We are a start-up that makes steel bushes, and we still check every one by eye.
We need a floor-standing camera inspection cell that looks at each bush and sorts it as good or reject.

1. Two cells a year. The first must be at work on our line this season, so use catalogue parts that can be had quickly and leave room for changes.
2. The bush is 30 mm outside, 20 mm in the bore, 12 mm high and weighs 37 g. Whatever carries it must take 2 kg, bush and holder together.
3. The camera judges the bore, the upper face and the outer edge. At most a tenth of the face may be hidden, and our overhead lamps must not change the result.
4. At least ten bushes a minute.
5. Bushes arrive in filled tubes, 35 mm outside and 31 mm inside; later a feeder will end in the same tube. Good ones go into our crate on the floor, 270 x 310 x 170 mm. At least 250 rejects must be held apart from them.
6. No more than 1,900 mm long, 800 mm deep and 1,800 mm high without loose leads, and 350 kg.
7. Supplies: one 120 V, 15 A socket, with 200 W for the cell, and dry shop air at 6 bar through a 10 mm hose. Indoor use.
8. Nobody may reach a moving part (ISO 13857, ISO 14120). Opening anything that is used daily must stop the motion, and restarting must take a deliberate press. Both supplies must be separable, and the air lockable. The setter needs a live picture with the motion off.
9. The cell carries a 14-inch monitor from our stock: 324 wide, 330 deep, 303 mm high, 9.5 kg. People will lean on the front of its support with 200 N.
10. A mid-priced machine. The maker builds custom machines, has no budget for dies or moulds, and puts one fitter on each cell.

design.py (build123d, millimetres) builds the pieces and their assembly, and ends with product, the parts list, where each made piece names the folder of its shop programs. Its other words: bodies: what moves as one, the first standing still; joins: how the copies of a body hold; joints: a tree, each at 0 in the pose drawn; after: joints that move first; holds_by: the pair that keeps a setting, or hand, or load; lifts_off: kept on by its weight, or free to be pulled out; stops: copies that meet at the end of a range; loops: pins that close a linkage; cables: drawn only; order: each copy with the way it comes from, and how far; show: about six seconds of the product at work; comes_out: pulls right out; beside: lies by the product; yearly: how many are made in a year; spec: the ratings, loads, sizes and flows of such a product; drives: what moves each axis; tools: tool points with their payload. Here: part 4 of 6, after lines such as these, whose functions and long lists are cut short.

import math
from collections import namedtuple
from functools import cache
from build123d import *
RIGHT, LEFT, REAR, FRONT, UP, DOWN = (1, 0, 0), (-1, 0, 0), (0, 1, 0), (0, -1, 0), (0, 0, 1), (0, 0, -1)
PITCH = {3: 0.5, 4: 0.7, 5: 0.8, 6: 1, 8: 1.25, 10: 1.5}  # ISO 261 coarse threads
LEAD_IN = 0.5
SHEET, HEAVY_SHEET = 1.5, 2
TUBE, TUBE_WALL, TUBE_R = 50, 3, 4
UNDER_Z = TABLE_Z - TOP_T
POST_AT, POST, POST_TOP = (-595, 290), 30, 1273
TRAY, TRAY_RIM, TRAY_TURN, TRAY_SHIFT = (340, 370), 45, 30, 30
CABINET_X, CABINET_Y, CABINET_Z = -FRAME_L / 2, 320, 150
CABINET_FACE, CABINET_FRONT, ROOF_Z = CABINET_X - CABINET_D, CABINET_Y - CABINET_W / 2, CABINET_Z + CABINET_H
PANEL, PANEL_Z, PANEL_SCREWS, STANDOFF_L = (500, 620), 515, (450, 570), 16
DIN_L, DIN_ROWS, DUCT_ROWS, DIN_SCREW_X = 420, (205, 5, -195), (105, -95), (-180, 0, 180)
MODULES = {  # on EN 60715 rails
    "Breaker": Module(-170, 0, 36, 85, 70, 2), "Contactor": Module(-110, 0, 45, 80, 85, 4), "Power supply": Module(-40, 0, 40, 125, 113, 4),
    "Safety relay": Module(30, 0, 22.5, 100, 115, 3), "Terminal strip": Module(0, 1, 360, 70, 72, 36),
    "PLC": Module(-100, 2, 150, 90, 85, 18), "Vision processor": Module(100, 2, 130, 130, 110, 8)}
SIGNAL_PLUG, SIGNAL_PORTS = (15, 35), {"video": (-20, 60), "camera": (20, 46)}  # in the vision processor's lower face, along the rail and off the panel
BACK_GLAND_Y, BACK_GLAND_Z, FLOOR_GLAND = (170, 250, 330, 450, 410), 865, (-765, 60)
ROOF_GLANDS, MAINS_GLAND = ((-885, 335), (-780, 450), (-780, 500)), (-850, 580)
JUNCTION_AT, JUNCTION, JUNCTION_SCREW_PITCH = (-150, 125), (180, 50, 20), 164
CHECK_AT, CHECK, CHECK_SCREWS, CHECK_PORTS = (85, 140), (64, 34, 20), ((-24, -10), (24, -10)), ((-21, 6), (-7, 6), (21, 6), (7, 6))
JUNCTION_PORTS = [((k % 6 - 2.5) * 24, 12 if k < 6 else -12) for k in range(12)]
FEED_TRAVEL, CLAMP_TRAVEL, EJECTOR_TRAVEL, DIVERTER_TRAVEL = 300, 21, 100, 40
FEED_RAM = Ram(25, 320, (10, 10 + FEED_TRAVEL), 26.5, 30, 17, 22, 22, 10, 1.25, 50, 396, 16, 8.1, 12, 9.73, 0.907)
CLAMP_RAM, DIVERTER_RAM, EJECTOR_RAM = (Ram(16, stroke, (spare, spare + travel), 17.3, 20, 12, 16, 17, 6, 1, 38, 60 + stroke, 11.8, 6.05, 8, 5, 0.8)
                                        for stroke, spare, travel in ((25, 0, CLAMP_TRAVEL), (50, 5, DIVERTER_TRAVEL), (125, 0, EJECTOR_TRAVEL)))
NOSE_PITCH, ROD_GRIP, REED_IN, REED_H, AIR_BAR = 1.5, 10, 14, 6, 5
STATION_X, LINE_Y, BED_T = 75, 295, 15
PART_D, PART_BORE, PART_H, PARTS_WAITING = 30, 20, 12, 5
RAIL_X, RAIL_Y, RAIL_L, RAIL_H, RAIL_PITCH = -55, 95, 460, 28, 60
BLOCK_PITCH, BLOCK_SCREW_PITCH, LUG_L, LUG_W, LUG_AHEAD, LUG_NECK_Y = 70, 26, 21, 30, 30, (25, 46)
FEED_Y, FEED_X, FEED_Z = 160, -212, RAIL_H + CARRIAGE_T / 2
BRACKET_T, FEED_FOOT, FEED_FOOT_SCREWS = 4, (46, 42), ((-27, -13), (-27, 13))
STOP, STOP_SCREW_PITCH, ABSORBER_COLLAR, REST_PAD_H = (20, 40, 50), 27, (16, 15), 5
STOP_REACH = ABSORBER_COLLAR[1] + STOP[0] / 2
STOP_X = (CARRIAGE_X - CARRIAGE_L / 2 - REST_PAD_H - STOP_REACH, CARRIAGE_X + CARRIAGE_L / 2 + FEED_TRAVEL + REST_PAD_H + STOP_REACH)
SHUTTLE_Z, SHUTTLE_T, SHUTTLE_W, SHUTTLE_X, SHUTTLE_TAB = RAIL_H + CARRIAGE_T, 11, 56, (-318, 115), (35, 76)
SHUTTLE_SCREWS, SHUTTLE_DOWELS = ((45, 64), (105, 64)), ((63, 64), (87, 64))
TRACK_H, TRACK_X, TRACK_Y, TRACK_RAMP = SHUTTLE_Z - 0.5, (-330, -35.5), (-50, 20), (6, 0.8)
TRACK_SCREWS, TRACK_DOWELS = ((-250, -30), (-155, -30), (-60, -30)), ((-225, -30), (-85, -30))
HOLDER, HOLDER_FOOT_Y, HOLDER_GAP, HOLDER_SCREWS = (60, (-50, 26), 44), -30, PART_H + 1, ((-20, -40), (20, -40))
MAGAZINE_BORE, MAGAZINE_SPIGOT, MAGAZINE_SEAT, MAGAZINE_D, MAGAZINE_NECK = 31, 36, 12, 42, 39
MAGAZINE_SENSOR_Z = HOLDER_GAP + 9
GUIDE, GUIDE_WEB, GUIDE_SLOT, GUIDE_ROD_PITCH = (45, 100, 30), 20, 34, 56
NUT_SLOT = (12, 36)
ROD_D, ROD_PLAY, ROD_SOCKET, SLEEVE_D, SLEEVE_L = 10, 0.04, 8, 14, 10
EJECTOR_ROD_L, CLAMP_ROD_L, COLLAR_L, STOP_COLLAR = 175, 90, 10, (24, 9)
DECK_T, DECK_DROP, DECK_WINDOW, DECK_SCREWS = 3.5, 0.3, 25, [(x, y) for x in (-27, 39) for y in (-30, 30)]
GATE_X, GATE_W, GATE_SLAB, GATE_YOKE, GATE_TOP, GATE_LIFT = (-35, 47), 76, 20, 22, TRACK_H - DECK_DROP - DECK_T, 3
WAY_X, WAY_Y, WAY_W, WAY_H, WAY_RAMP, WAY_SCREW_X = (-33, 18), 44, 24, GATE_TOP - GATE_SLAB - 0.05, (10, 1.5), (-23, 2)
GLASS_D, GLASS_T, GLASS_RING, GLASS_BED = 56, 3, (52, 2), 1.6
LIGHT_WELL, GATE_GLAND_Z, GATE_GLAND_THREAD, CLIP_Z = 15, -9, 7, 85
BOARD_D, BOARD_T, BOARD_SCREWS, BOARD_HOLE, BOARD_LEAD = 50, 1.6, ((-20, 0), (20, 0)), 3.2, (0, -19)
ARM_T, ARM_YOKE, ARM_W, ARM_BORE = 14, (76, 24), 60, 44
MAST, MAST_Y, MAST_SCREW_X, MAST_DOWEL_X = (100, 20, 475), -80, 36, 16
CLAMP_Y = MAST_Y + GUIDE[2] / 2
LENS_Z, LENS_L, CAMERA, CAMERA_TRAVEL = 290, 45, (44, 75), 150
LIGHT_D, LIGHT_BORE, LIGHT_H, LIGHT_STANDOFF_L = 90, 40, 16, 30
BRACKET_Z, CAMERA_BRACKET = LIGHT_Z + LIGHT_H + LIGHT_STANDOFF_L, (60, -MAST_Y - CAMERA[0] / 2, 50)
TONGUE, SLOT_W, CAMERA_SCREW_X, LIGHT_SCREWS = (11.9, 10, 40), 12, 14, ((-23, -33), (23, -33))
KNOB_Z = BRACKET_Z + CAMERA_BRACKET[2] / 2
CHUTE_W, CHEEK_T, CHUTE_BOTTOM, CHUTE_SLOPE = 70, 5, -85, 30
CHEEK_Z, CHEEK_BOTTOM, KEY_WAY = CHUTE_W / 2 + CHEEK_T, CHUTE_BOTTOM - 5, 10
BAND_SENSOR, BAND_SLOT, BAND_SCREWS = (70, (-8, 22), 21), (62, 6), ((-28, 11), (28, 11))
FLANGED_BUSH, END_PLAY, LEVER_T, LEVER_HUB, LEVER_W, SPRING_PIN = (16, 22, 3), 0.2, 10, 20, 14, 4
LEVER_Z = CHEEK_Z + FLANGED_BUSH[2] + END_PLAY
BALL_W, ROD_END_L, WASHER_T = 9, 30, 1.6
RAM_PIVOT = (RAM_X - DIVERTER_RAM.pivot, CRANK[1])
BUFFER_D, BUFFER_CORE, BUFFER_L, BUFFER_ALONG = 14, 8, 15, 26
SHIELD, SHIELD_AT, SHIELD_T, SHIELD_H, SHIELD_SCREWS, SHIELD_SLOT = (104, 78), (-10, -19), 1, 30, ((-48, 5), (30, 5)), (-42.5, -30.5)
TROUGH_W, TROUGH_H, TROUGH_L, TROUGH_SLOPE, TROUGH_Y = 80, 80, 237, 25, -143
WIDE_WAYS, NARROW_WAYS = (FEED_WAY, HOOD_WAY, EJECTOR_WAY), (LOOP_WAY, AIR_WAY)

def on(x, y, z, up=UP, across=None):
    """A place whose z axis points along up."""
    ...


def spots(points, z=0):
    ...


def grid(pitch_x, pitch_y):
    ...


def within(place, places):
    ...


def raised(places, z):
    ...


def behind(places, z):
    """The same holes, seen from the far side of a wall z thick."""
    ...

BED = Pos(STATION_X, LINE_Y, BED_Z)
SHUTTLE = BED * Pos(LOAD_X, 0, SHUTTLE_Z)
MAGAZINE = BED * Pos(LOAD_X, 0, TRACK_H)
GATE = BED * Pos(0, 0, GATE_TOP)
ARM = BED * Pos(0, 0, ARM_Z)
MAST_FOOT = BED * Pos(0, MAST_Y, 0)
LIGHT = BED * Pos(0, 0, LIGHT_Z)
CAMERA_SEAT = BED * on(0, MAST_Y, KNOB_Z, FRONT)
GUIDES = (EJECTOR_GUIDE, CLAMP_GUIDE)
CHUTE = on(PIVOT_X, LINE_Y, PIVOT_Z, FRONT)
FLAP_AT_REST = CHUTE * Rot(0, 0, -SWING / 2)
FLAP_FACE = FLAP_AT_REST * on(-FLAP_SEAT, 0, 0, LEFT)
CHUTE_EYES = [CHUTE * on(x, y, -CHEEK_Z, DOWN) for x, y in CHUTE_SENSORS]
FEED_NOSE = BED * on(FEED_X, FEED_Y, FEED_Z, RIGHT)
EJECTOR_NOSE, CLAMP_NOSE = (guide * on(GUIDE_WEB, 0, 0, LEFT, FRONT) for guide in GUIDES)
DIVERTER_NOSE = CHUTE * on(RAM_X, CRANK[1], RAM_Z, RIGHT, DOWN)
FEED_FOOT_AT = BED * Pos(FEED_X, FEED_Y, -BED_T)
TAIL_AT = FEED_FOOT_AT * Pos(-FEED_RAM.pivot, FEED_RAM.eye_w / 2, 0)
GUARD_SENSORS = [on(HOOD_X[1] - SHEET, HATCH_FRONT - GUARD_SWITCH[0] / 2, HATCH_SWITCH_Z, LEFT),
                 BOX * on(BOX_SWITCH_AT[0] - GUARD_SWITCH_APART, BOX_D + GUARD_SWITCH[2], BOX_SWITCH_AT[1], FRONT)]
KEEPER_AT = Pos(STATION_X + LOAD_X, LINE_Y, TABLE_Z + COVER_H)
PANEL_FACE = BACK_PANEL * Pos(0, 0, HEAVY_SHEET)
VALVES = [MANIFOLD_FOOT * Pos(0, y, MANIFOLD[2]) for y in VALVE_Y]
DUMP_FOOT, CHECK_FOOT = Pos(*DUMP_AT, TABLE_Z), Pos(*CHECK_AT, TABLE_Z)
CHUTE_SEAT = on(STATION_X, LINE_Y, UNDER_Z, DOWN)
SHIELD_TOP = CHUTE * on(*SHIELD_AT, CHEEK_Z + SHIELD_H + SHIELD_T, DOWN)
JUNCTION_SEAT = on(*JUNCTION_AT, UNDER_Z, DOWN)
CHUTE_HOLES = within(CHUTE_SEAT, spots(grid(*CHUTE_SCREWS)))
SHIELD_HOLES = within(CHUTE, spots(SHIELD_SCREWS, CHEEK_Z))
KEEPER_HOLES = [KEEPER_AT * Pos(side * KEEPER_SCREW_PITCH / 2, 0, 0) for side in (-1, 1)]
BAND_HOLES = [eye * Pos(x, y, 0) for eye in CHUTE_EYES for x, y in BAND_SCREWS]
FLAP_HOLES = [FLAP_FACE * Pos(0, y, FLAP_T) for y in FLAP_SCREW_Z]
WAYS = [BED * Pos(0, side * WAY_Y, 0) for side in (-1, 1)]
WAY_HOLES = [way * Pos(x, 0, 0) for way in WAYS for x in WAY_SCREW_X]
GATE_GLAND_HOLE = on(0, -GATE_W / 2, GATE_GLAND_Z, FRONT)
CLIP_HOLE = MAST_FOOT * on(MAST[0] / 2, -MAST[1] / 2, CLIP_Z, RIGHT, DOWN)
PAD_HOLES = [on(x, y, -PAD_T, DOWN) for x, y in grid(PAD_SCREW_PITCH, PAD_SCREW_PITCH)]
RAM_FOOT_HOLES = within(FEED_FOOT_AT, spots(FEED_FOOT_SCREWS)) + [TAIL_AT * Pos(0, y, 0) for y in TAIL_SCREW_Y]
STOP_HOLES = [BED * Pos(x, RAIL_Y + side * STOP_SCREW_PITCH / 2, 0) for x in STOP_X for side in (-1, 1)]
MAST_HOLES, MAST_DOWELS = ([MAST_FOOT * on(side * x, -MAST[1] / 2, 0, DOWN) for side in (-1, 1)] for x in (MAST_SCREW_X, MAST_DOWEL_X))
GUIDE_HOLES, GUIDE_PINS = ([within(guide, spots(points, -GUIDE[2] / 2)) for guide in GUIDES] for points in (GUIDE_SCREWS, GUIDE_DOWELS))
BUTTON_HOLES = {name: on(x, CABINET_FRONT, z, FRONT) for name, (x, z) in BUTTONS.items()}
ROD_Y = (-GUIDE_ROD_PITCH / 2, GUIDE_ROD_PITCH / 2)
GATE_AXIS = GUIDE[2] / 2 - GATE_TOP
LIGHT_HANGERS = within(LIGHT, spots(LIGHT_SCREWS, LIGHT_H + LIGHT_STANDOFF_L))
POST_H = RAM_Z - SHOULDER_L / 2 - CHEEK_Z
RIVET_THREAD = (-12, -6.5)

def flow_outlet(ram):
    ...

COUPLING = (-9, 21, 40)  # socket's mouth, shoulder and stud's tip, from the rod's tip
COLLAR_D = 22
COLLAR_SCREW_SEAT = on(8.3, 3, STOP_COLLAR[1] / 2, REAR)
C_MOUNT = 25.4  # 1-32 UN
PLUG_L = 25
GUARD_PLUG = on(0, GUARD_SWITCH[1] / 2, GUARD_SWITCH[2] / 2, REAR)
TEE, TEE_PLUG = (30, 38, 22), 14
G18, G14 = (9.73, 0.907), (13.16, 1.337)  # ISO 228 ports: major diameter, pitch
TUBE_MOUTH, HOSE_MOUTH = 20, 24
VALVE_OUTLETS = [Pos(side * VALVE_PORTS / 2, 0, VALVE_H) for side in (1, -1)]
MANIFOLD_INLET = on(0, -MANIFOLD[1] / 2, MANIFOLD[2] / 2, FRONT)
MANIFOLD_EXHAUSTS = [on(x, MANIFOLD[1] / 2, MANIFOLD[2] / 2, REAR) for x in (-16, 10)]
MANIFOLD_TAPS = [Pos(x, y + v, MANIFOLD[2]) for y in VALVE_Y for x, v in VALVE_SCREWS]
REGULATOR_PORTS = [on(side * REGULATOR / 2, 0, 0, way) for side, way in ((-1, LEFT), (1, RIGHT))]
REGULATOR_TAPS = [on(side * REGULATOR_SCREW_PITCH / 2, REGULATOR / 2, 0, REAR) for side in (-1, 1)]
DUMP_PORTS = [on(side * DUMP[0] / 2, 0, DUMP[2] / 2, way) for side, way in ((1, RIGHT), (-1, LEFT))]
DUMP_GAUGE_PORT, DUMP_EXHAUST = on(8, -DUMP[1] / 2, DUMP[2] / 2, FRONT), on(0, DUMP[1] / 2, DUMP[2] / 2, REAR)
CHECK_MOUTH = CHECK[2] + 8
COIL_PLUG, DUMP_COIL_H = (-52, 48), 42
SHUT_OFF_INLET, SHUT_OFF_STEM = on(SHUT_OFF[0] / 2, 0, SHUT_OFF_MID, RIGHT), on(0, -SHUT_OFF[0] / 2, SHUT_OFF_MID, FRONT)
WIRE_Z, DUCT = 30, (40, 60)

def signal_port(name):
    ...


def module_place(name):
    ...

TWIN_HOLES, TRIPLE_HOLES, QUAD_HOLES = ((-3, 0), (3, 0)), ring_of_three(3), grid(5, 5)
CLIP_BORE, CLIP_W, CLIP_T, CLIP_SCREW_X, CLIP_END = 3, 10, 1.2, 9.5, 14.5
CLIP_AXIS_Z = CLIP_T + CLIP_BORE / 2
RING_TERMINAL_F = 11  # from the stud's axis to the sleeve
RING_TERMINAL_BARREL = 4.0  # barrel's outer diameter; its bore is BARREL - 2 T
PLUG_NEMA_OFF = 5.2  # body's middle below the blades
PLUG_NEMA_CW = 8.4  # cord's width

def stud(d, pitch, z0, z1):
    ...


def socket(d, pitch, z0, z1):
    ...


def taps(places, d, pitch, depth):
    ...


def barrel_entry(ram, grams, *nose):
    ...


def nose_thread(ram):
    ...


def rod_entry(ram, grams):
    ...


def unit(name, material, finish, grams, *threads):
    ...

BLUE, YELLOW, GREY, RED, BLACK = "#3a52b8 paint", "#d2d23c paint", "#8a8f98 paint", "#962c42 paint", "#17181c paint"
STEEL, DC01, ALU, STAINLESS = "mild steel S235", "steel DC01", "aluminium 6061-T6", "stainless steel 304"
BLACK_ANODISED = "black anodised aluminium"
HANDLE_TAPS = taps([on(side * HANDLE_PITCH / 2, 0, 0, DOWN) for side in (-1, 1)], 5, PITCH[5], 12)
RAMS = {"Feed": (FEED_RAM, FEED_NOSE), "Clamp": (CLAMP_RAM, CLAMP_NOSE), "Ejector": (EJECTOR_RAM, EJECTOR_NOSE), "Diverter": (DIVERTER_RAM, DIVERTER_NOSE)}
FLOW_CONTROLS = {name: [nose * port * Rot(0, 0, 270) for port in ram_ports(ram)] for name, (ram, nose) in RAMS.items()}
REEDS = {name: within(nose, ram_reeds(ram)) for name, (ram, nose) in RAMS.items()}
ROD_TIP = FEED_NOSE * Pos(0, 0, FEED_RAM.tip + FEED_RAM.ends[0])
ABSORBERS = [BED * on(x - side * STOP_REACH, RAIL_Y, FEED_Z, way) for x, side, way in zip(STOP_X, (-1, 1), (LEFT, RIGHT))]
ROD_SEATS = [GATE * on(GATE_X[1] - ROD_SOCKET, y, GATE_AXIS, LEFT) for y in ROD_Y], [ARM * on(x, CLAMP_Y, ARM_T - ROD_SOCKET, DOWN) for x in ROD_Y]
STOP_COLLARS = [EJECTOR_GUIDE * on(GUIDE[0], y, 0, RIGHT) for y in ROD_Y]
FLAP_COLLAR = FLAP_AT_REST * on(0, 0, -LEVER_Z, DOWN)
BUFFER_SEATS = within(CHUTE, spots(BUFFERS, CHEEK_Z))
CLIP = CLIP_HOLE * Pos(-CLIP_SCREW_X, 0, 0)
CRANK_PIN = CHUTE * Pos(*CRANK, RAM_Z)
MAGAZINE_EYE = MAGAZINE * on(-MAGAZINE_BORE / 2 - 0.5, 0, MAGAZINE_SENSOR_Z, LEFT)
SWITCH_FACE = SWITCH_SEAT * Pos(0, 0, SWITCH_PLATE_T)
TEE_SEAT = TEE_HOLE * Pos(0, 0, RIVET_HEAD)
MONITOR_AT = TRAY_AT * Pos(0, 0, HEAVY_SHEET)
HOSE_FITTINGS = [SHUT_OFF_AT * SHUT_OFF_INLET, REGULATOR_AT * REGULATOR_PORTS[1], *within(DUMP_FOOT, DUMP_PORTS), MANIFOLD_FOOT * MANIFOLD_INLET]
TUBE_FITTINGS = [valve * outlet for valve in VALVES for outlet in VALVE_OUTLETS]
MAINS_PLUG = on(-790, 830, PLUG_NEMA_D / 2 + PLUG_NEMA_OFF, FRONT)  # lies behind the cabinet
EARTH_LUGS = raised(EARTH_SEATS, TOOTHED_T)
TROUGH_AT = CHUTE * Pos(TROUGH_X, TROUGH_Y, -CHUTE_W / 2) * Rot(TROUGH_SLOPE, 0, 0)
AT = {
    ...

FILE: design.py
    "Shuttle screw": within(SHUTTLE, spots(SHUTTLE_SCREWS, SHUTTLE_T)),
    "Track": [BED],
    "Track screw": within(BED, spots(TRACK_SCREWS, TRACK_H - 9.5)),
    "Stop block": [BED * Pos(x, RAIL_Y, 0) for x in STOP_X],
    "Stop screw": raised(STOP_HOLES, STOP[2]),
    "Shock absorber": ABSORBERS,
    "Absorber collar": ABSORBERS,
    "Absorber nut": raised(ABSORBERS, STOP_REACH + STOP[0] / 2),
    "Feed foot": [FEED_FOOT_AT],
    "Tail bracket": [TAIL_AT],
    "Foot screw": raised(RAM_FOOT_HOLES, BRACKET_T),
    "Tail screw": [TAIL_AT * on(0, -FEED_RAM.eye_w, FEED_Z + BED_T, FRONT)],
    "Tail nut": [TAIL_AT * on(0, BRACKET_T, FEED_Z + BED_T, REAR)],
    "Feed barrel": [FEED_NOSE],
    "Feed piston": raised([FEED_NOSE], FEED_RAM.ends[0]),
    "Nose nut": raised([FEED_NOSE], BRACKET_T),
    "Floating coupling": [ROD_TIP],
    "Coupling nut": [ROD_TIP * Pos(0, 0, z) for z in (COUPLING[0] - 5, COUPLING[1])],
    "Feed flow control": FLOW_CONTROLS["Feed"],
    "Feed reed": REEDS["Feed"],
    "Magazine holder": [MAGAZINE],
    "Holder screw": within(MAGAZINE, spots(HOLDER_SCREWS, HOLDER[2] - 6.5)),
    "Magazine tube": [MAGAZINE * Pos(0, 0, HOLDER[2] - MAGAZINE_SEAT)],
    "Magazine keeper": [KEEPER_AT],
    "Keeper nut": behind(KEEPER_HOLES, SHEET),
    "Keeper screw": raised(KEEPER_HOLES, HEAVY_SHEET),
    "Magazine sensor": [MAGAZINE_EYE],

    "Magazine sensor nut": [MAGAZINE * on(-HOLDER[0] / 2, 0, MAGAZINE_SENSOR_Z, LEFT)],
    "Workpiece": [MAGAZINE * Pos(0, 0, k * PART_H) for k in range(PARTS_WAITING + 1)],
    # Clamp and ejector
    "Guide block": list(GUIDES),
    "Guide screw": raised(GUIDE_HOLES[0] + GUIDE_HOLES[1], GUIDE[2] - 5.5),
    "Guide bush": [guide * on(x, y, 0, RIGHT) for guide in GUIDES for x in (LEAD_IN, GUIDE[0] - SLEEVE_L) for y in ROD_Y],
    "Ejector barrel": [EJECTOR_NOSE],
    "Ejector piston": raised([EJECTOR_NOSE], EJECTOR_TRAVEL),
    "Clamp barrel": [CLAMP_NOSE],
    "Clamp piston": [CLAMP_NOSE],
    "Guide nose nut": raised([EJECTOR_NOSE, CLAMP_NOSE], GUIDE_WEB - NUT_SLOT[0]),
    "Piston nut": [GATE * on(GATE_X[1], 0, GATE_AXIS, RIGHT), ARM * Pos(0, CLAMP_Y, ARM_T), CRANK_PIN * on(-ROD_END_L, 0, 0, LEFT)],
    "Flow control": FLOW_CONTROLS["Ejector"] + FLOW_CONTROLS["Clamp"] + FLOW_CONTROLS["Diverter"],
    "Reed": REEDS["Ejector"] + REEDS["Clamp"] + REEDS["Diverter"],
    "Ejector rod": ROD_SEATS[0],
    "Clamp rod": ROD_SEATS[1],
    "Ejector rod screw": raised(ROD_SEATS[0], GATE_YOKE - ROD_SOCKET),
    "Clamp rod screw": raised(ROD_SEATS[1], ARM_T - ROD_SOCKET),
    "Stop collar": STOP_COLLARS,
    "Stop collar screw": [collar * COLLAR_SCREW_SEAT for collar in STOP_COLLARS],
    "Gate way": WAYS,
    "Way washer": raised(WAY_HOLES, WAY_H),
    "Way screw": raised(WAY_HOLES, WAY_H + 1),
    "Gate": [GATE],
    "Backlight board": raised([GATE], -LIGHT_WELL),
    "Board screw": within(GATE, spots(BOARD_SCREWS, BOARD_T - LIGHT_WELL)),
    "Glass ring": raised([GATE], -GLASS_T - GLASS_BED / 2),
    "Opal glass": raised([GATE], -GLASS_T),
    "Gate deck": [GATE],
    "Deck screw": within(GATE, spots(DECK_SCREWS, DECK_T)),
    "Gate gland": [GATE * GATE_GLAND_HOLE],
    "Lead clip": [CLIP],
    "Clip screw": raised([CLIP_HOLE], 2 * CLIP_T),
    "Clamp arm": [ARM],
    "Clamp pad": [ARM],
    "Pad screw": within(ARM, PAD_HOLES),
    # Camera
    "Mast": [MAST_FOOT],
    "Mast screw": raised(MAST_HOLES, BED_T - 8.5),
    "Camera bracket": [CAMERA_SEAT],
    "Knob washer": raised([CAMERA_SEAT], MAST[1]),
    "Star knob": raised([CAMERA_SEAT], MAST[1] + WASHER_T),
    "Camera": [BED * Pos(0, 0, LENS_Z + LENS_L)],
    "Lens": [BED * Pos(0, 0, LENS_Z)],
    "Camera screw": [CAMERA_SEAT * Pos(side * CAMERA_SCREW_X, 0, 34 - CAMERA_BRACKET[1]) for side in (-1, 1)],
    "Ring light": [LIGHT],
    "Light standoff": raised(LIGHT_HANGERS, -LIGHT_STANDOFF_L),
    "Light screw": raised(LIGHT_HANGERS, CAMERA_BRACKET[2]),
    # Chute and diverter
    "Front cheek": raised([CHUTE], CHUTE_W / 2),
    "Rear cheek": raised([CHUTE], -CHEEK_Z),
    "Chute left wall": [CHUTE],
    "Chute right wall": [CHUTE],
    "Chute floor": [CHUTE],
    "Trough": [TROUGH_AT],
    "Trough lid": [TROUGH_AT * on(0, TROUGH_H, TROUGH_L, REAR)],
    "Trough tape": [TROUGH_AT * Pos(0, HEAVY_SHEET, 4)],
    "Pivot post": [CHUTE * Pos(*RAM_PIVOT, CHEEK_Z)],
    "Chute flange": [CHUTE_SEAT],
    "Chute screw": raised(CHUTE_HOLES, CHEEK_T),
    "Flap bush": [CHUTE * Pos(0, 0, CHEEK_Z), CHUTE * on(0, 0, -CHEEK_Z, DOWN)],
    "Flap shaft": [FLAP_AT_REST * Rot(0, 0, 180)],
    "Collar": [FLAP_COLLAR],
    "Collar screw": [FLAP_COLLAR * on((ROD_D - ROD_PLAY) / 2 + 6, 0, COLLAR_L / 2, RIGHT)],
    "Flap": [FLAP_FACE],
    "Flap screw": FLAP_HOLES,
    "Lever": raised([FLAP_AT_REST], LEVER_Z),
    "Spring pin": [FLAP_AT_REST * on(-LEVER_HUB / 2, 0, LEVER_Z + LEVER_T / 2, RIGHT)],
    "Crank washer": raised([CRANK_PIN], -BALL_W / 2 - WASHER_T),
    "Crank screw": raised([CRANK_PIN], BALL_W / 2),
    "Rod end": [CRANK_PIN],
    "Rod end ball": [CRANK_PIN],
    "Diverter barrel": [DIVERTER_NOSE],
    "Diverter piston": raised([DIVERTER_NOSE], DIVERTER_RAM.ends[0]),
    "Pivot screw": [CHUTE * Pos(*RAM_PIVOT, CHEEK_Z + POST_H)],
    "Buffer core": BUFFER_SEATS,
    "Buffer": raised(BUFFER_SEATS, 0.5),
    "Buffer screw": raised(BUFFER_SEATS, BUFFER_L),
    "Shield spacer": SHIELD_HOLES,
    "Lever shield": [SHIELD_TOP],
    "Shield screw": raised(SHIELD_HOLES, SHIELD_H + SHIELD_T),
    "Chute sensor": CHUTE_EYES,
    "Chute sensor screw": raised(BAND_HOLES, BAND_SENSOR[2]),
    # On the floor
    "Crate": [Pos(418, 186, 0)],
    "Small carton": [Pos(52, 175, 0)],
    "Large carton": [Pos(-525, 172, 0)],
}

PIECES = {
    "Foot": {"folder": "foot", "material": STEEL, "finish": BLUE},
    "Left leg": {"folder": "left_leg", "material": STEEL, "finish": BLUE},
    "Right leg": {"folder": "right_leg", "material": STEEL, "finish": BLUE},
    "Rear leg": {"folder": "rear_leg", "material": STEEL, "finish": BLUE},
    "Top front rail": {"folder": "top_front_rail", "material": STEEL, "finish": BLUE},
    "Top rear rail": {"folder": "top_rear_rail", "material": STEEL, "finish": BLUE},
    "Low front rail": {"folder": "low_front_rail", "material": STEEL, "finish": BLUE},
    "Low rear rail": {"folder": "low_rear_rail", "material": STEEL, "finish": BLUE},
    "Cross rail": {"folder": "cross_rail", "material": STEEL, "finish": BLUE},
    "Cabinet rail": {"folder": "cabinet_rail", "material": STEEL, "finish": BLUE},
    "Weld bush": {"folder": "weld_bush", "material": STEEL, "finish": BLUE},
    "Box guide": {"folder": "box_guide", "material": STEEL, "finish": BLUE},
    "Box stop": {"folder": "box_stop", "material": STEEL, "finish": BLUE},
    "Box switch plate": {"folder": "box_switch_plate", "material": STEEL, "finish": BLUE},
    "Top plate": {"folder": "top_plate", "material": STEEL, "finish": "#2c3152 paint"},
    "Top screw": {"bought": "ISO10642 M10x30"},
    "Wide bush": unit("push-in cable bush for a 50 mm hole, 12 long", "PA6", "black plastic", 5),
    "Narrow bush": unit("push-in cable bush for a 16 mm hole, 12 long", "PA6", "black plastic", 1),
    "Cable hanger": {"folder": "cable_hanger", "material": STAINLESS, "finish": "stainless steel"},
    "Hanger screw": {"bought": "ISO7380 M5x10"},
    "Rivet nut": unit("blind rivet nut M5, flat head, sheet 0.5-3, steel", "zinc steel", "zinc steel", 2, socket(5, PITCH[5], *RIVET_THREAD)),
    "Front mesh": {"folder": "front_mesh", "material": DC01, "finish": YELLOW},
    "End mesh": {"folder": "end_mesh", "material": DC01, "finish": YELLOW},
    "Rear mesh": {"folder": "rear_mesh", "material": DC01, "finish": YELLOW},
    "Front border": {"folder": "front_border", "material": STEEL, "finish": YELLOW},
    "End border": {"folder": "end_border", "material": STEEL, "finish": YELLOW},
    "Rear border": {"folder": "rear_border", "material": STEEL, "finish": YELLOW},
    "Guard screw": {"bought": "ISO7380 M5x20"},
    "Switch plate": {"folder": "switch_plate", "material": STAINLESS, "finish": "stainless steel"},
    "Switch plate screw": {"bought": "ISO7380 M5x20"},
    "Hood switch": unit("tongue interlock switch, 2 NC, 24 V", "PA6-GF30", "black plastic", 90),
    "Hood switch screw": {"bought": "ISO4762 M4x25"},
    "Safety tee": unit("M12 junction for a safety circuit, 24 V", "zinc", "chrome", 70),
    "Tee screw": {"bought": "ISO4762 M5x30"},
    "Guard sensor": unit("coded magnetic safety switch 26 x 36 x 13, 2 NC, 24 V, with M8 plug", "PBT-GF30", "red plastic", 30),
    "Guard actuator": unit("coded magnet 26 x 36 x 13, potted in its case", "PBT-GF30", "red plastic", 20),
    "Guard switch screw": {"bought": "ISO4762 M4x12"},
    "Guard switch nut": {"bought": "CLINCH M4"},
    "Actuator standoff": {"bought": "STANDOFF M4x16"},
    "Hood wrapper": {"folder": "hood_wrapper", "material": DC01, "finish": BLUE},
    "Hood left side": {"folder": "hood_left_side", "material": DC01, "finish": BLUE},
    "Hood right side": {"folder": "hood_right_side", "material": DC01, "finish": BLUE},
    "Hood sill": {"folder": "hood_sill", "material": DC01, "finish": BLUE},
    "Hatch": {"folder": "hatch", "material": DC01, "finish": BLUE},
    "Hatch hinge pin": unit("weld-on bullet hinge 12 x 60", STEEL, BLUE, 28),
    "Hatch hinge socket": unit("weld-on bullet hinge 12 x 60", STEEL, BLUE, 22),
    "Hatch magnet": unit("pot magnet 16 x 12.5, tapped M4, 20 N on thin sheet", "steel", "zinc steel", 17, socket(4, PITCH[4], 0, 7)),
    "Magnet screw": {"bought": "ISO7380 M4x6"},
    "Hood nut": {"bought": "CLINCH M5"},
    "Key nut": {"bought": "CLINCH M4"},
    "Switch key": unit("actuator key for a tongue interlock switch", "stainless steel", "blackened steel", 35),
    "Key screw": {"bought": "ISO7380 M4x8"},
    "Hood cleat": {"folder": "hood_cleat", "material": STEEL, "finish": "blackened steel"},
    "Cleat screw": {"bought": "ISO7380 M5x12"},
    "Hood screw": {"bought": "ISO7380 M5x8"},
    "Left cover": {"folder": "left_cover", "material": DC01, "finish": BLACK},
    "Right cover": {"folder": "right_cover", "material": DC01, "finish": BLACK},
    "Cover end": {"folder": "cover_end", "material": DC01, "finish": BLACK},
    "Cover screw": {"bought": "ISO7380 M5x10"},
    "Handle": unit("bow handle 128, M5", "steel", "chrome", 105, *HANDLE_TAPS),
    "Top handle": unit("arched handle 128, M5", "steel", "chrome", 115, *HANDLE_TAPS),
    "Handle screw": {"bought": "ISO7380 M5x10"},
    "Grommet": unit("rubber grommet for a 16 mm hole, 1.5 mm panel", "rubber", "black rubber", 1),
    "Tube bracket": {"folder": "tube_bracket", "material": STAINLESS, "finish": "stainless steel"},
    "Tube bracket nut": {"bought": "CLINCH M5"},
    "Tube bracket screw": {"bought": "ISO7380 M5x8"},
    "Box frame": {"folder": "box_frame", "material": STEEL, "finish": RED},
    "Box panel": {"folder": "box_panel", "material": DC01, "finish": "#4a1f2c paint"},
    "Box floor": {"folder": "box_floor", "material": DC01, "finish": "#4a1f2c paint"},
    "Box side": {"folder": "box_side", "material": DC01, "finish": "#4a1f2c paint"},
    "Box lug": {"folder": "box_stop", "material": STEEL, "finish": "#4a1f2c paint"},
    "Spout": {"folder": "spout", "material": DC01, "finish": "#6e2434 paint"},
    "Spout baffle": {"folder": "spout_baffle", "material": DC01, "finish": "#6e2434 paint"},
    "Spout tape": unit("self-adhesive slide tape 70 x 0.5, 160 long", "UHMW-PE", "black plastic", 5),
    "Catcher": {"folder": "catcher", "material": STAINLESS, "finish": "stainless steel"},
    "Catcher screw": {"bought": "ISO7380 M5x16"},
    "Post flange": {"folder": "post_flange", "material": STEEL, "finish": BLACK},
    "Post": {"folder": "post", "material": STEEL, "finish": BLACK},
    "Tray plate": {"folder": "tray_plate", "material": STEEL, "finish": BLACK},
    "Monitor tray": {"folder": "monitor_tray", "material": DC01, "finish": BLACK},
    "Post screw": {"bought": "ISO4762 M8x20"},
    "Monitor case": unit("CRT monitor 14 inch, 120 V 60 W", "HIPS", "#26262b plastic", 3500),
    "Monitor screen": unit("CRT monitor 14 inch, 120 V 60 W", "glass", "#4b4c58 plastic", 6000),
    "Cabinet shell": {"folder": "cabinet_shell", "material": DC01, "finish": GREY},
    "Cabinet roof": {"folder": "cabinet_roof", "material": DC01, "finish": GREY},
    "Cabinet floor": {"folder": "cabinet_floor", "material": DC01, "finish": GREY},
    "Cabinet door": {"folder": "cabinet_door", "material": DC01, "finish": GREY},
    "Door gasket": {"folder": "door_gasket", "material": "foam", "finish": "black foam"},
    "Hinge pin": unit("weld-on bullet hinge 12 x 60", STEEL, GREY, 28),
    "Hinge socket": unit("weld-on bullet hinge 12 x 60", STEEL, GREY, 22),
    "Door spacer": unit("aluminium round spacer M5 x 30, plain, outside 10", "aluminium", "aluminium", 4.6),
    "Door clamp": {"folder": "door_clamp", "material": STAINLESS, "finish": "stainless steel"},
    "Door screw": {"bought": "ISO4762 M5x40"},
    "Cabinet nut": {"bought": "CLINCH M5"},
    "Standoff": {"bought": "STANDOFF M6x16"},
    "Cabinet washer": {"bought": "ISO7089 M10"},
    "Cabinet screw": {"bought": "ISO4762 M10x20"},
    "Back panel": {"folder": "back_panel", "material": "galvanised steel DX51D", "finish": "zinc steel"},
    "Panel screw": {"bought": "ISO7380 M6x12"},
    "Panel nut": {"bought": "CLINCH M4"},
    "Earth stud": {"bought": "STUD M6x16"},
    "Weld stud": unit("weld stud M6 x 16, ISO 13918 PT, steel 4.8, copper plated", STEEL, "copper plated steel", 3, stud(6, PITCH[6], 2, 16)),
    "Earth washer": unit("toothed lock washer DIN 6798 A 6.4", "spring steel", "zinc steel", 0.4),
    "Earth lug": unit("crimp ring terminal M6, blue, 1.5-2.5 mm2", "copper, tinned", "tin", 1.06),
    "Lug sleeve": unit("crimp ring terminal M6, blue, 1.5-2.5 mm2", "pvc", "blue plastic", 0.09),
    "Earth nut": {"bought": "ISO4032 M6"},
    "DIN rail": unit("top-hat rail EN 60715 35 x 7.5, 420 long", "steel", "zinc steel", 140),
    "Wire duct": unit("slotted wiring duct 40 x 60, 420 long", "PVC", "grey plastic", 140),
    "DIN screw": {"bought": "ISO7380 M4x8"},
    "Breaker": unit("circuit breaker, 2 poles, 120 V 6 A", "PC-ABS V0", "white plastic", 230),
    "Contactor": unit("contactor 9 A, coil 24 V DC, with mirror contact", "PC-ABS V0", "dark grey plastic", 380),
    "Power supply": unit("DIN rail power supply 120 V to 24 V 5 A, 120 W", "aluminium", "aluminium", 600),
    "Safety relay": unit("safety relay 24 V, 2 channels, 3 contacts of 6 A", "PC-ABS V0", "yellow plastic", 210),
    "Terminal strip": unit("terminal strip of 36 double-deck DIN rail terminals, 20 A, with fuse and earth blocks", "tinned copper in PA66", "#9a9a90 plastic", 700),
    "PLC": unit("PLC 24 V 8 W, 16 inputs, 16 outputs of 0.5 A in groups of 4", "PC-ABS V0", "#d8d2bc plastic", 600),
    "Vision processor": unit("vision processor 24 V 25 W with video output", "aluminium", "black plastic", 1300),
    "Stop bezel": unit("mushroom emergency stop for a 22.3 hole, head 40, twist to release, 2 NC", "zinc", "chrome", 25, stud(22, 1.5, -14, 0)),
    "Stop button": unit("mushroom emergency stop for a 22.3 hole, head 40, twist to release, 2 NC", "PC", "red plastic", 8),
    "Stop contacts": unit("mushroom emergency stop for a 22.3 hole, head 40, twist to release, 2 NC", "PA6", "grey plastic", 30, socket(22, 1.5, -14, 0)),
    "Reset bezel": unit("industrial push button 22 mm, momentary, black, 1 NO", "zinc", "chrome", 25, stud(22, 1.5, -14, 0)),
    "Reset button": unit("industrial push button 22 mm, momentary, black, 1 NO", "PC", "black plastic", 8),
    "Reset contacts": unit("industrial push button 22 mm, momentary, black, 1 NO", "PA6", "grey plastic", 30, socket(22, 1.5, -14, 0)),
    "Start bezel": unit("industrial push button 22 mm, momentary, green, 1 NO", "zinc", "chrome", 25, stud(22, 1.5, -14, 0)),
    "Start button": unit("industrial push button 22 mm, momentary, green, 1 NO", "PC", "#1f5a40 plastic", 8),
    "Start contacts": unit("industrial push button 22 mm, momentary, green, 1 NO", "PA6", "grey plastic", 30, socket(22, 1.5, -14, 0)),
    "Gland": unit("cable gland M20 x 1.5 with reducing seal, cable 5 to 9 mm, nylon", "PA6", "grey plastic", 9, stud(20, 1.5, -10, 0)),
    "Twin gland": unit("cable gland M20 x 1.5 with a seal for two cables of 3 to 5 mm, nylon", "PA6", "grey plastic", 9, stud(20, 1.5, -10, 0)),
    "Triple gland": unit("cable gland M20 x 1.5 with a seal for three cables of 3 to 4 mm, nylon", "PA6", "grey plastic", 9, stud(20, 1.5, -10, 0)),
    "Quad gland": unit("cable gland M20 x 1.5 with a seal for four cables of 3 to 4 mm, nylon", "PA6", "grey plastic", 9, stud(20, 1.5, -10, 0)),
    "Gland nut": unit("gland lock nut M20 x 1.5, nylon", "PA6", "grey plastic", 2, socket(20, 1.5, 0, 6)),
    "Split gland": unit("split cable gland M20 x 1.5 for ready-made cables of 6 to 7 mm, nylon", "PA6", "grey plastic", 12, stud(20, 1.5, -10, 0)),
    "Mains gland": unit("cable gland M32 x 1.5 with cord grip and reducing seal, cable 8 to 14 mm, nylon", "PA6", "white plastic", 28, stud(32, 1.5, -10, 0)),
    "Mains gland nut": unit("gland lock nut M32 x 1.5, nylon", "PA6", "white plastic", 6, socket(32, 1.5, 0, 7)),
    "Plug body": unit("NEMA mains plug 5-15P, 3 m cord SJT 16/3, 13 A", "pvc", "grey plastic", 20),
    "Plug contacts": unit("NEMA mains plug 5-15P, 3 m cord SJT 16/3, 13 A", "brass", "brass", 7),
    "Valve plate": {"folder": "valve_plate", "material": STEEL, "finish": "blackened steel"},
    "Valve plate screw": {"bought": "ISO4762 M5x12"},
    "Manifold": unit("valve manifold, 4 stations, G1/4", "aluminium", "aluminium", 380, *taps([MANIFOLD_INLET], *G14, 10), *taps(MANIFOLD_EXHAUSTS, *G18, 8), *taps(MANIFOLD_TAPS, 3, PITCH[3], 10)),
    "Manifold screw": {"bought": "ISO4762 M5x30"},
    "Valve": unit("pneumatic solenoid valve 5/3 for a manifold, centre exhausted, G1/8, 24 V DC 3 W, 3-pin plug with suppressor", "aluminium", "#55585f paint", 120, *taps(VALVE_OUTLETS, *G18, 8)),
    "Valve screw": {"bought": "ISO4762 M3x35"},
    "Tube fitting": unit("push-in pneumatic fitting G1/8, 6 mm tube, straight", "brass", "nickel", 8, stud(*G18, -6, 0)),
    "Hose fitting": unit("push-in pneumatic fitting G1/4, 10 mm tube, straight", "brass", "brass", 18, stud(*G14, -6, 0)),
    "Silencer": unit("sintered exhaust silencer G1/8", "bronze", "brass", 8, stud(*G18, -6, 0)),
    "Air bracket": {"folder": "air_bracket", "material": STEEL, "finish": BLACK},
    "Air bracket screw": {"bought": "ISO4762 M6x16"},
    "Regulator screw": {"bought": "ISO4762 M5x12"},
    "Filter regulator": unit("air filter-regulator G1/4, 40 micron, set to 5 bar, with gauge", "aluminium", "#2a2b30 paint", 320, *taps(REGULATOR_PORTS, *G14, 10), *taps(REGULATOR_TAPS, 5, PITCH[5], 9)),
    "Shut-off valve": unit("hand shut-off valve 3/2, G1/4, venting, for a padlock", "aluminium", "#2a2b30 paint", 130, stud(*G14, -8, 0), *taps([SHUT_OFF_INLET], *G14, 10)),
    "Shut-off knob": unit("hand shut-off valve 3/2, G1/4, venting, for a padlock", "PA6", "black plastic", 10),
    "Dump valve": unit("monitored soft-start dump valve 3/2, G1/4, 24 V DC 3 W", "aluminium", "#2a2b30 paint", 350, *taps([*DUMP_PORTS, DUMP_EXHAUST], *G14, 10), *taps([DUMP_GAUGE_PORT], *G18, 8)),
    "Dump valve screw": {"bought": "ISO4762 M5x50"},
    "Dump silencer": unit("sintered exhaust silencer G1/4", "bronze", "brass", 16, stud(*G14, -6, 0)),
    "Check valve": unit("pilot-operated check valve, through-ported, four 6 mm push-in ports, with manual release", "aluminium", "aluminium", 110),
    "Check valve screw": {"bought": "ISO4762 M5x30"},
    "Pressure switch": unit("pressure switch G1/8, 4.5 bar, 24 V", "brass", "nickel", 60, stud(*G18, -6, 0)),
    "Junction box": unit("sensor junction box, 11 M8 ports with plugs and a moulded trunk, 24 V", "PBT-GF30", "dark grey plastic", 260),
    "Junction screw": {"bought": "ISO4762 M5x30"},
    "Tooling plate": {"folder": "tooling_plate", "material": ALU, "finish": BLACK_ANODISED},
    "Bed screw": {"bought": "ISO4762 M8x25"},
    "Bed dowel": {"bought": "ISO2338 6x18"},
    "Dowel": {"bought": "ISO2338 6x18"},
    "Rail": unit("profile rail and carriage 15, standard, 460 long, 11.4 kN", "bearing steel", "ground steel", 670),
    "Rail screw": {"bought": "ISO4762 M4x20"},
    "Rail block": unit("profile rail and carriage 15, standard, 460 long, 11.4 kN", "bearing steel", "ground steel", 180, *taps(spots(grid(BLOCK_SCREW_PITCH, BLOCK_SCREW_PITCH), RAIL_H), 4, PITCH[4], 5)),
    "Carriage": {"folder": "carriage", "material": ALU, "finish": BLACK_ANODISED},
    "Rest pad": unit("hardened rest pad 17 x 5, with stud M6 x 10", "hardened steel", "blackened steel", 12, stud(6, PITCH[6], -10, 0)),
    "Block screw": {"bought": "ISO4762 M4x16"},
    "Shuttle": {"folder": "shuttle", "material": ALU, "finish": "dark grey anodised aluminium"},
    "Nest ring": {"folder": "nest_ring", "material": "tool steel O1", "finish": "ground steel"},
    "Shuttle dowel": {"bought": "ISO2338 6x18"},
    "Shuttle screw": {"bought": "ISO4762 M6x20"},
    "Track": {"folder": "track", "material": ALU, "finish": "dark grey anodised aluminium"},
    "Track screw": {"bought": "ISO4762 M6x50"},
    "Stop block": {"folder": "stop_block", "material": STEEL, "finish": "blackened steel"},
    "Stop screw": {"bought": "ISO4762 M6x60"},
    "Shock absorber": unit("hydraulic shock absorber M12 x 1, 10 mm stroke, 5 J", "steel", "nickel", 40, stud(12, 1, 5, 55)),
    "Absorber collar": unit("hardened stop collar M12 x 1, 16 x 15, for a shock absorber", "hardened steel", "blackened steel", 10, socket(12, 1, 0, ABSORBER_COLLAR[1])),
    "Absorber nut": {"bought": "ISO4035 M12x1"},
    "Feed foot": {"folder": "feed_foot", "material": STEEL, "finish": "zinc steel"},
    "Tail bracket": {"folder": "tail_bracket", "material": STEEL, "finish": "zinc steel"},
    "Foot screw": {"bought": "ISO4762 M6x12"},
    "Tail screw": {"bought": "ISO4762 M8x30"},
    "Tail nut": {"bought": "ISO7040 M8"},
    "Feed barrel": barrel_entry(FEED_RAM, 320, nose_thread(FEED_RAM)),
    "Feed piston": rod_entry(FEED_RAM, 272),
    "Nose nut": unit("cylinder nose nut M22 x 1.5", "steel", "zinc steel", 38, socket(22, NOSE_PITCH, 0, 10)),
    "Floating coupling": unit("floating rod coupling M10 x 1.25", "steel", "zinc steel", 75, socket(10, FEED_RAM.rod_pitch, COUPLING[0], 1), stud(10, FEED_RAM.rod_pitch, *COUPLING[1:])),
    "Coupling nut": {"bought": "ISO4035 M10x1.25"},
    "Feed flow control": unit("two-way flow control elbow G1/8, throttles in and out, 6 mm tube", "brass and PBT", "grey plastic", 18, stud(*G18, -4.5, 0)),
    "Feed reed": unit("reed switch 24 V with snap-on clip for a 25 mm cylinder", "PBT", "black plastic", 8),
    "Magazine holder": {"folder": "magazine_holder", "material": ALU, "finish": BLACK_ANODISED},
    "Holder screw": {"bought": "ISO4762 M6x50"},
    "Magazine tube": {"folder": "magazine_tube", "material": "stainless steel 303", "finish": "stainless steel"},
    "Magazine keeper": {"folder": "magazine_keeper", "material": DC01, "finish": BLACK},
    "Keeper nut": {"bought": "CLINCH M4"},
    "Keeper screw": {"bought": "ISO7380 M4x8"},
    "Magazine sensor": unit("inductive proximity switch M8 x 1, flush, range 2 mm, 24 V PNP", "stainless steel", "nickel", 12, stud(8, 1, 0, 25)),
    "Magazine sensor nut": {"bought": "ISO4035 M8x1"},
    "Workpiece": {**unit("steel bush 20 x 30 x 12", "steel", "ground steel", 37), "prop": True},
    "Guide block": {"folder": "guide_block", "material": ALU, "finish": BLACK_ANODISED},
    "Guide screw": {"bought": "ISO4762 M5x35"},
    "Guide bush": unit("sintered bronze bush 10 x 14 x 10", "sintered bronze", "bronze", 5),
    "Ejector barrel": barrel_entry(EJECTOR_RAM, 98, nose_thread(EJECTOR_RAM)),
    "Ejector piston": rod_entry(EJECTOR_RAM, 50),
    "Clamp barrel": barrel_entry(CLAMP_RAM, 74, nose_thread(CLAMP_RAM)),
    "Clamp piston": rod_entry(CLAMP_RAM, 28),
    "Guide nose nut": unit("cylinder nose nut M16 x 1.5", "steel", "zinc steel", 18, socket(16, NOSE_PITCH, 0, 8)),
    "Piston nut": {"bought": "ISO4035 M6"},
    "Flow control": unit("two-way flow control elbow M5, throttles in and out, 6 mm tube", "brass and PBT", "grey plastic", 8, stud(5, PITCH[5], -4.5, 0)),
    "Reed": unit("reed switch 24 V with snap-on clip for a 16 mm cylinder", "PBT", "black plastic", 7),
    "Ejector rod": {"folder": "ejector_rod", "material": "hardened shaft steel", "finish": "ground steel"},
    "Clamp rod": {"folder": "clamp_rod", "material": "hardened shaft steel", "finish": "ground steel"},
    "Ejector rod screw": {"bought": "ISO4762 M5x25"},
    "Clamp rod screw": {"bought": "ISO4762 M5x16"},
    "Stop collar": unit("one-piece clamp collar 10 x 24 x 9, M3", "steel", "blackened steel", 24, *taps([COLLAR_SCREW_SEAT * Pos(0, 0, -3.5)], 3, PITCH[3], 6)),
    "Stop collar screw": {"bought": "ISO4762 M3x8"},
    "Gate way": {"folder": "gate_way", "material": "acetal (POM)", "finish": "black plastic"},
    "Way washer": {"bought": "ISO7089 M5"},
    "Way screw": {"bought": "ISO7380 M5x35"},
    "Gate": {"folder": "gate", "material": ALU, "finish": "dark grey anodised aluminium"},
    "Backlight board": {"folder": "backlight_board", "material": "FR4", "finish": "white"},
    "Board screw": {"bought": "ISO4762 M3x6"},
    "Glass ring": {"bought": "ORING 52x2"},
    "Opal glass": unit("opal glass disc 56 x 3, edges bevelled", "glass", "white plastic", 18),
    "Gate deck": {"folder": "gate_deck", "material": "wear steel 450 HB", "finish": "ground steel"},
    "Deck screw": {"bought": "ISO10642 M3x10"},
    "Gate gland": unit("miniature cable gland M8 x 1.25, cable 2.5 to 3.5 mm", "brass", "nickel", 6, stud(8, PITCH[8], -6, 0)),
    "Lead clip": {**unit("nylon P-clip 3 mm, 10 wide, M4, black", "PA6", "black plastic", 0.5), "flexible": True},
    "Clip screw": {"bought": "ISO7380 M4x10"},
    "Clamp arm": {"folder": "clamp_arm", "material": ALU, "finish": BLACK_ANODISED},
    "Clamp pad": {"folder": "clamp_pad", "material": "acetal (POM)", "finish": "black plastic"},
    "Pad screw": {"bought": "ISO10642 M4x16"},
    "Mast": {"folder": "mast", "material": ALU, "finish": BLACK_ANODISED},
    "Mast screw": {"bought": "ISO4762 M8x25"},
    "Camera bracket": {"folder": "camera_bracket", "material": ALU, "finish": BLACK_ANODISED},
    "Knob washer": {"bought": "ISO7089 M8"},
    "Star knob": unit("star grip 40 with a steel stud M8 x 30", "PA6-GF30", "black plastic", 32, stud(8, PITCH[8], -30, 0)),
    "Camera": unit("CCD camera, C-mount, 1024 x 1000 pixels, 12 V 3 W", "aluminium", "#3a3b40 paint", 190, socket(C_MOUNT, 0.794, 0, 6), *taps([on(x, -CAMERA[0] / 2, KNOB_Z - LENS_Z - LENS_L, FRONT) for x in (-CAMERA_SCREW_X, CAMERA_SCREW_X)], 4, PITCH[4], 8)),
    "Lens": unit("C-mount macro lens 50 mm, focus from 150 mm", "aluminium and glass", "black plastic", 65, stud(C_MOUNT, 0.794, LENS_L, LENS_L + 4)),
    "Camera screw": {"bought": "ISO4762 M4x40"},
    "Ring light": unit("LED ring light 90 x 40 x 16, white, with diffuser, 24 V 4 W", "aluminium", BLACK_ANODISED, 130, *taps(spots(LIGHT_SCREWS, LIGHT_H), 4, PITCH[4], 8)),
    "Light standoff": unit("hexagon standoff M4 x 30, male and female", "steel", "zinc steel", 9, stud(4, PITCH[4], -6, 0), socket(4, PITCH[4], LIGHT_STANDOFF_L - 9, LIGHT_STANDOFF_L)),
    "Light screw": {"bought": "ISO4762 M4x55"},
    "Front cheek": {"folder": "front_cheek", "material": STAINLESS, "finish": "stainless steel"},
    "Rear cheek": {"folder": "rear_cheek", "material": STAINLESS, "finish": "stainless steel"},
    "Chute left wall": {"folder": "chute_left_wall", "material": STAINLESS, "finish": "stainless steel"},
    "Chute right wall": {"folder": "chute_right_wall", "material": STAINLESS, "finish": "stainless steel"},
    "Chute floor": {"folder": "chute_floor", "material": STAINLESS, "finish": "stainless steel"},
    "Trough": {"folder": "trough", "material": STAINLESS, "finish": "stainless steel"},
    "Trough lid": {"folder": "trough_lid", "material": STAINLESS, "finish": "stainless steel"},
    "Trough tape": unit("self-adhesive slide tape 70 x 0.5, 230 long", "UHMW-PE", "black plastic", 8),
    "Pivot post": {"folder": "pivot_post", "material": STAINLESS, "finish": "stainless steel"},
    "Chute flange": {"folder": "chute_flange", "material": STAINLESS, "finish": "stainless steel"},
    "Chute screw": {"bought": "ISO4762 M6x16"},
    "Flap bush": unit("flanged sintered bush 10 x 16 x 8, flange 22 x 3", "sintered bronze", "bronze", 10),
    "Flap shaft": {"folder": "flap_shaft", "material": "stainless steel 303", "finish": "stainless steel"},
    "Collar": unit("shaft collar 10, M5", "steel", "zinc steel", 22, *taps([on(COLLAR_D / 2, 0, COLLAR_L / 2, RIGHT)], 5, PITCH[5], 6)),
    "Collar screw": {"bought": "ISO4026 M5x6"},
    "Flap": {"folder": "flap", "material": STAINLESS, "finish": "stainless steel"},
    "Flap screw": {"bought": "ISO7380 M4x10"},
    "Lever": {"folder": "lever", "material": "stainless steel 303", "finish": "stainless steel"},
    "Spring pin": unit("slotted spring pin ISO 8752 4 x 20", "spring steel", "blackened steel", 1.3),
    "Crank washer": {"bought": "ISO7089 M6"},
    "Crank screw": {"bought": "ISO7380 M6x20"},
    "Rod end": unit("rod end ISO 12240-4, tapped M6, ball bore 6", "zinc steel", "zinc steel", 19.6, *taps([on(-ROD_END_L, 0, 0, LEFT)], 6, PITCH[6], 12)),
    "Rod end ball": unit("rod end ISO 12240-4, tapped M6, ball bore 6", "bearing steel", "chrome", 5.4),
    "Diverter barrel": barrel_entry(DIVERTER_RAM, 80),
    "Diverter piston": rod_entry(DIVERTER_RAM, 33),
    "Pivot screw": unit("shoulder screw 6 x 12, M5, ISO 7379, 12.9", "steel", "blackened steel", 6, stud(5, PITCH[5], -9.5, 0)),
    "Buffer core": unit("polyurethane stop roller 14 x 15, 90 Shore A, bonded on a steel core", "steel", "zinc steel", 3.3),
    "Buffer": unit("polyurethane stop roller 14 x 15, 90 Shore A, bonded on a steel core", "TPU", "black rubber", 1.7),
    "Buffer screw": {"bought": "ISO4762 M5x20"},
    "Shield spacer": unit("aluminium round spacer M4 x 30, plain, outside 8", "aluminium", "aluminium", 2.9),
    "Lever shield": {"folder": "lever_shield", "material": STAINLESS, "finish": "stainless steel"},
    "Shield screw": {"bought": "ISO4762 M4x35"},
    "Chute sensor": unit("diffuse light-band switch, band 60 mm, background suppression at 70 mm, 24 V PNP", "ABS", "black plastic", 55),
    "Chute sensor screw": {"bought": "ISO4762 M4x25"},
    "Crate": {**unit("stacking crate 270 x 310 x 170", "HDPE", "#23402f plastic", 700), "prop": True},
    "Small carton": {**unit("carton 215 x 200 x 130", "card", "#75644c paint", 90), "prop": True},
    "Large carton": {**unit("carton 215 x 150 x 250", "card", "#75644c paint", 130), "prop": True},
}


def each(*names):
    return [f"{name}-{k + 1}" for name in names for k in range(len(AT[name]))]


def some(name, *numbers):
    return [f"{name}-{k}" for k in numbers]


def joined(kind, copies, others):
    """Each copy with the other in its turn, or with the one other."""
    copies, others = ([c] if isinstance(c, str) else c for c in (copies, others))
    count = max(len(copies), len(others))
    return [[copies[k * len(copies) // count], others[k * len(others) // count], kind] for k in range(count)]


def put(copies, way=None, travel=60):
    copies = each(copies) if isinstance(copies, str) and copies in AT else [copies] if isinstance(copies, str) else copies
    if way is None:
        return {"put": copies}
    if isinstance(way, list):
        return {"put": copies, "path": way}
    return {"put": copies, "from": list(way), "travel": travel}


def group(name, *steps):
    return {"group": name, "steps": list(steps)}


def axially(name, *numbers, travel=40, way=1):
    """Steps that bring copies in along their own z axes, one step for each direction."""
    steps = {}
    for k in numbers or range(1, len(AT[name]) + 1):
        steps.setdefault(tuple(round(way * v, 4) + 0 for v in Plane(AT[name][k - 1]).z_dir), []).append(f"{name}-{k}")
    return [put(copies, axis, travel) for axis, copies in steps.items()]


def clipped(name, *numbers):
    """Reed switches, pushed on from the side that they stand on."""
    return put(some(name, *numbers), tuple(round(v, 4) + 0 for v in Plane(AT[name][numbers[0] - 1]).y_dir), 30)


def through_door(name, numbers, *moves):
    """A piece inside the cabinet: off its seat, then out through the door's opening."""
    return put(some(name, *numbers), [*map(list, moves), [-260, 0, 0]])


def point(place, x=0, y=0, z=0):
    return tuple(round(v, 2) for v in (place * Pos(x, y, z)).position)


def lead(d, finish, *corners, rides=None, riding=2, ease=4):
    """A cable or tube along straight runs, bent at four diameters (ease, where it hangs free); its first corners may ride on a moving body."""
    corners = [Vector(c) for c in corners]
    ways = [(b - a).normalized() for a, b in zip(corners, corners[1:])]
    runs = [(b - a).length for a, b in zip(corners, corners[1:])]
    through = [(0, corners[0], ways[0])]
    for k in range(1, len(corners) - 1):
        turn = math.tan(math.radians(ways[k - 1].get_angle(ways[k])) / 2)
        cut = min((ease if corners[k].Z > ROOF_Z else 4) * d * turn, runs[k - 1] * (0.9 if k == 1 else 0.48), runs[k] * (0.9 if k == len(corners) - 2 else 0.48))
        through += [(k, corners[k] - ways[k - 1] * cut, ways[k - 1]), (k, corners[k] + ways[k] * cut, ways[k])]
    through.append((len(corners) - 1, corners[-1], ways[-1]))
    return {"d": d, "finish": finish, "through": [[rides if rides and k < riding else "frame", [round(v, 2) for v in p], [round(v, 3) for v in w]] for k, p, w in through]}


# Electrics and air
#   120 V AC, 6 A: cord, two-pole breaker, terminal strip; feeds the power supply and the monitor (60 W).
#       The cord's earth core has a stud of its own on the back panel; four more studs earth the strip's blocks, the frame, the cabinet and its door.
#       The plug is the isolator. The panel loses 50 W, which warms the shut cabinet by 6 K.
#   24 V DC, 5 A: power supply, fuses in the terminal strip; feeds PLC (0.35 A), vision processor (1.1 A, with the camera), safety relay, sensors and PLC outputs 13 to 16.
#   24 V DC switched, 0.7 A: through the contactor; feeds PLC outputs 1 to 12.
#   Air, 5 bar: hand shut-off valve (it vents the cell, and takes a padlock), filter-regulator, dump valve (0.13 A, output 9), manifold; the last two vent through silencers.
#   Clamp, ejector, diverter and feed cylinder: one 5/3 valve each (0.13 A a coil) on PLC outputs 1 to 8, by a three-core coil lead and two 6 mm tubes.
#       Without current a valve vents both ends of its cylinder, which stays where it is.
#       All four are throttled both ways, so they don't lurch when they start vented.
#       The feed's outlets are set to its speed first; its inlets are then closed until each stroke takes 0.1 s longer, and locked.
#   Backlight (35 mA): output 13. Ring light (0.17 A): output 14. Camera: its own cable to the vision processor, which the PLC triggers (output 15) and reads (inputs 15 and 16).
#       These stay on after a stop, so the camera is set up through the open hatch with the air off.
#   Eight reed switches, magazine switch and two chute switches: junction box and trunk, PLC inputs 1 to 11.
#       The PLC counts the rejects, and stops for the box to be emptied at 300 (11 kg).
#       It counts the good parts too, and stops for the crate to be emptied at 300; the green button, held for 3 s, clears that count.
#   Pressure switch, start button and the safety relay's state: PLC inputs 12 to 14.
#   Stop button, hood switch, hatch switch and reject box switch: in series on both channels of the safety relay, which the black button resets.
#       The relay drops the contactor: all valves lose their supply, and the dump valve vents the air; the check valve keeps the clamp up.
#       The relay resets only when the contactor's mirror contact and the dump valve's contact are closed. A reset moves nothing.
#       Only the green button lets the PLC open the dump valve; it then lifts the clamp and sets the diverter to reject.
#       A shuttle that stopped between its ends goes on to the station, with the gate shut; any part at the station is then dropped.
#       Only the empty nest goes home: a part stands proud of the shuttle, and would strike the stack.
#   Hood, covers and mesh are fixed guards to ISO 14120: they come off with a tool, after the air is locked off.
#   The cores of a loom between two modules are drawn as one cable

TUBE_Z = (ROOF_Z + UNDER_Z - TUBE) / 2  # the tubes pass between the cabinet's roof and the top rail
SENSOR_Z = [z - 5 * row for row in (1, 0) for z in (900, 890, 880, 880, 890, 900)]  # the height at which each lead reaches its plug
DARK, PALE, AMBER, EARTH = "black rubber", "#b9bcc8 plastic", "#b9b52e plastic", "#7fae2a plastic"


def level(p, z):
    return p[0], p[1], z


def through_table(way, slot, above, below):
    """Down through one of six places in a hole of the top plate."""
    reach, angle = 14 if way in WIDE_WAYS else 3, math.radians(60 * slot)
    x, y = way[0] + reach * math.cos(angle), way[1] + reach * math.sin(angle)
    return [(x, y, above), (x, y, below)]


def from_cylinder(name, port, straight=30):
    """Out of the front (0) or the rear (1) flow control."""
    reach, high = flow_outlet(RAMS[name][0])
    return [point(FLOW_CONTROLS[name][port], reach + out, 0, high) for out in (0, straight)]

def from_check_valve(port, rise):
    return [point(CHECK_FOOT, *CHECK_PORTS[port], CHECK_MOUTH + out) for out in (0, rise)]


def air_tube(valve, outlet, *route, rides=None):
    """Along the route and through the hangers to a valve, whose outlet 0 sends the cylinder home."""
    x, y, z = point(TUBE_FITTINGS[2 * valve + outlet], z=TUBE_MOUTH)
    lane, drop, crest = y + 10 * outlet - 5, -800 + 18 * outlet, z + 32 + 20 * outlet
    return lead(6, DARK, *route[:-1], (route[-1], lane, TUBE_Z), (drop, lane, TUBE_Z), (drop, lane, crest), (x, y, crest), (x, y, z), rides=rides)


def sensor_lead(port, *route, rides=None, finish="dark grey plastic"):
    """Along the route, then from below into a plug of the junction box."""
    tip, z = point(JUNCTION_SEAT, *JUNCTION_PORTS[port], JUNCTION[2] + PLUG_L), SENSOR_Z[port]
    return lead(4, finish, *route, (tip[0], 165, z), level(tip, z), tip, rides=rides)


def reed_lead(name, end, port, *route, rise=20, rides=None):
    top = RAMS[name][0].barrel / 2 + REED_H
    return sensor_lead(port, *(point(REEDS[name][end], y=top + out) for out in (0, rise)), *route, rides=rides)


def terminal(name, u, side, w=WIRE_Z):
    """Where a wire enters a module's upper or lower face; u runs along its rail, w stands off the panel."""
    return point(PANEL_FACE, u, DIN_ROWS[MODULES[name].row] + side * MODULES[name].height / 2, w)


def ducted(edge, start, name, u, side, w):
    """Up or down the panel's edge, along a duct and out through a slot to a module."""
    row = DUCT_ROWS[MODULES[name].row - (side > 0)] + 10 * side
    return [*(point(PANEL_FACE, *p, w) for p in ((edge, start - PANEL_Z), (edge, row), (u, row))), terminal(name, u, side, w)]


def through_back(gland, w, hole=(0, 0)):
    """In through a gland in the cabinet's back."""
    return [(x, BACK_GLAND_Y[gland] + hole[0], BACK_GLAND_Z + hole[1]) for x in (CABINET_X + 75, CABINET_X - STANDOFF_L - HEAVY_SHEET - w)]


def coil_lead(k):
    plug, lane = (point(VALVES[k], COIL_PLUG[0] - out, 0, COIL_PLUG[1] - 12) for out in (10, 44 - 5 * k))
    gland, crest = tuple(a + b for a, b in zip(ROOF_GLANDS[0], QUAD_HOLES[k])), ROOF_Z + 52 + 5 * k
    return lead(4, "grey plastic", plug, lane, (lane[0], gland[1], crest), level(gland, crest), level(gland, 880 - 6 * k), *ducted(-232 - 6 * k, 880 - 6 * k, STRIP, -150 + 40 * k, -1, 10 + 5 * k))


def monitor_lead(x, gland, *end):
    socket_at, hang = (point(MONITOR_AT, x, y, 75) for y in (100, TRAY[1] / 2 + 30))
    return lead(6, DARK, socket_at, hang, level(hang, POST_TOP - 10), level(gland, POST_TOP - 200), level(gland, 860), *end, ease=12)


def plugged(name, edge, start):
    """Down the panel's edge, and from below into a plug of the vision processor."""
    plug, out = module_place("Vision processor") * signal_port(name), SIGNAL_PORTS[name][1]
    end, low = (point(plug, z=SIGNAL_PLUG[1] + below) for below in (0, 40))
    return [*(point(PANEL_FACE, edge, z - PANEL_Z, out) for z in (start, low[2])), low, end]


def guard_lead(k, *route):
    """From the plug of the hatch's or the box's switch, along the route, to the terminal strip."""
    return lead(4, AMBER, *(point(GUARD_SENSORS[k] * GUARD_PLUG, z=PLUG_L + out) for out in (0, 30)), *route,
                *through_back(3, 38, TWIN_HOLES[k]), *ducted(-238 - 6 * k, 835, STRIP, 20 * k - 10, 1, 38))


def wire(d, finish, upper, lower, u):
    """Straight across a duct, from a module to the one below it."""
    return lead(d, finish, terminal(upper, u, -1), terminal(lower, u, 1))


def button_wire(k, name, n):
    """The kth wire of the loom: from the nth screw of a button's contact block to the terminal strip."""
    back, edge = point(BUTTON_HOLES[name], *grid(14, 20)[n], -SHEET - 50), 240 - 3 * k
    return lead(2.5, "blue plastic", back, (back[0], CABINET_Y - edge, back[2]), *ducted(edge, 740, STRIP, 170 - 20 * (k // 2), 1, 22 + 4 * k))


STRIP = "Terminal strip"
HOSE_ENDS = [point(fitting, z=HOSE_MOUTH) for fitting in HOSE_FITTINGS]
HOSE_LEADS = [point(fitting, z=HOSE_MOUTH + 55) for fitting in HOSE_FITTINGS]
CAMERA_PLUG = point(BED, z=LENS_Z + LENS_L + CAMERA[1] + 16)
BOARD_PADS, MAINS_TOP = point(GATE, *BOARD_LEAD, BOARD_T - LIGHT_WELL), (*MAINS_GLAND, ROOF_Z + 85)
CLIP_ENDS = [point(CLIP, 0, side * 22, CLIP_AXIS_Z) for side in (1, -1)]
SWITCH_BACK, CORD_END = point(SWITCH_FACE, y=-12), point(MAINS_PLUG, 0, -PLUG_NEMA_OFF, 86)
LUG_ENDS = [[point(lug, RING_TERMINAL_F + 4 + out, 0, RING_TERMINAL_BARREL / 2) for out in (0, 30)] for lug in EARTH_LUGS]
TRUNK_PLUG = point(JUNCTION_SEAT, *JUNCTION_PORTS[0], JUNCTION[2] + PLUG_L)
TEE_IN, TEE_OUT = (point(TEE_SEAT, x, 0, TEE_PLUG) for x in (TEE[0] / 2 + 8, -TEE[0] / 2 - 14))
CORD = lead(PLUG_NEMA_CW, "grey plastic", CORD_END, (CORD_END[0], 690, CORD_END[2]), (CORD_END[0], 690, MAINS_TOP[2]), MAINS_TOP, level(MAINS_GLAND, 840),
            point(PANEL_FACE, MODULES["Breaker"].x, 325, WIRE_Z), terminal("Breaker", MODULES["Breaker"].x, 1))
EARTH_CORE = lead(3, EARTH, level(MAINS_GLAND, ROOF_Z), level(MAINS_GLAND, 875), *LUG_ENDS[0][::-1])
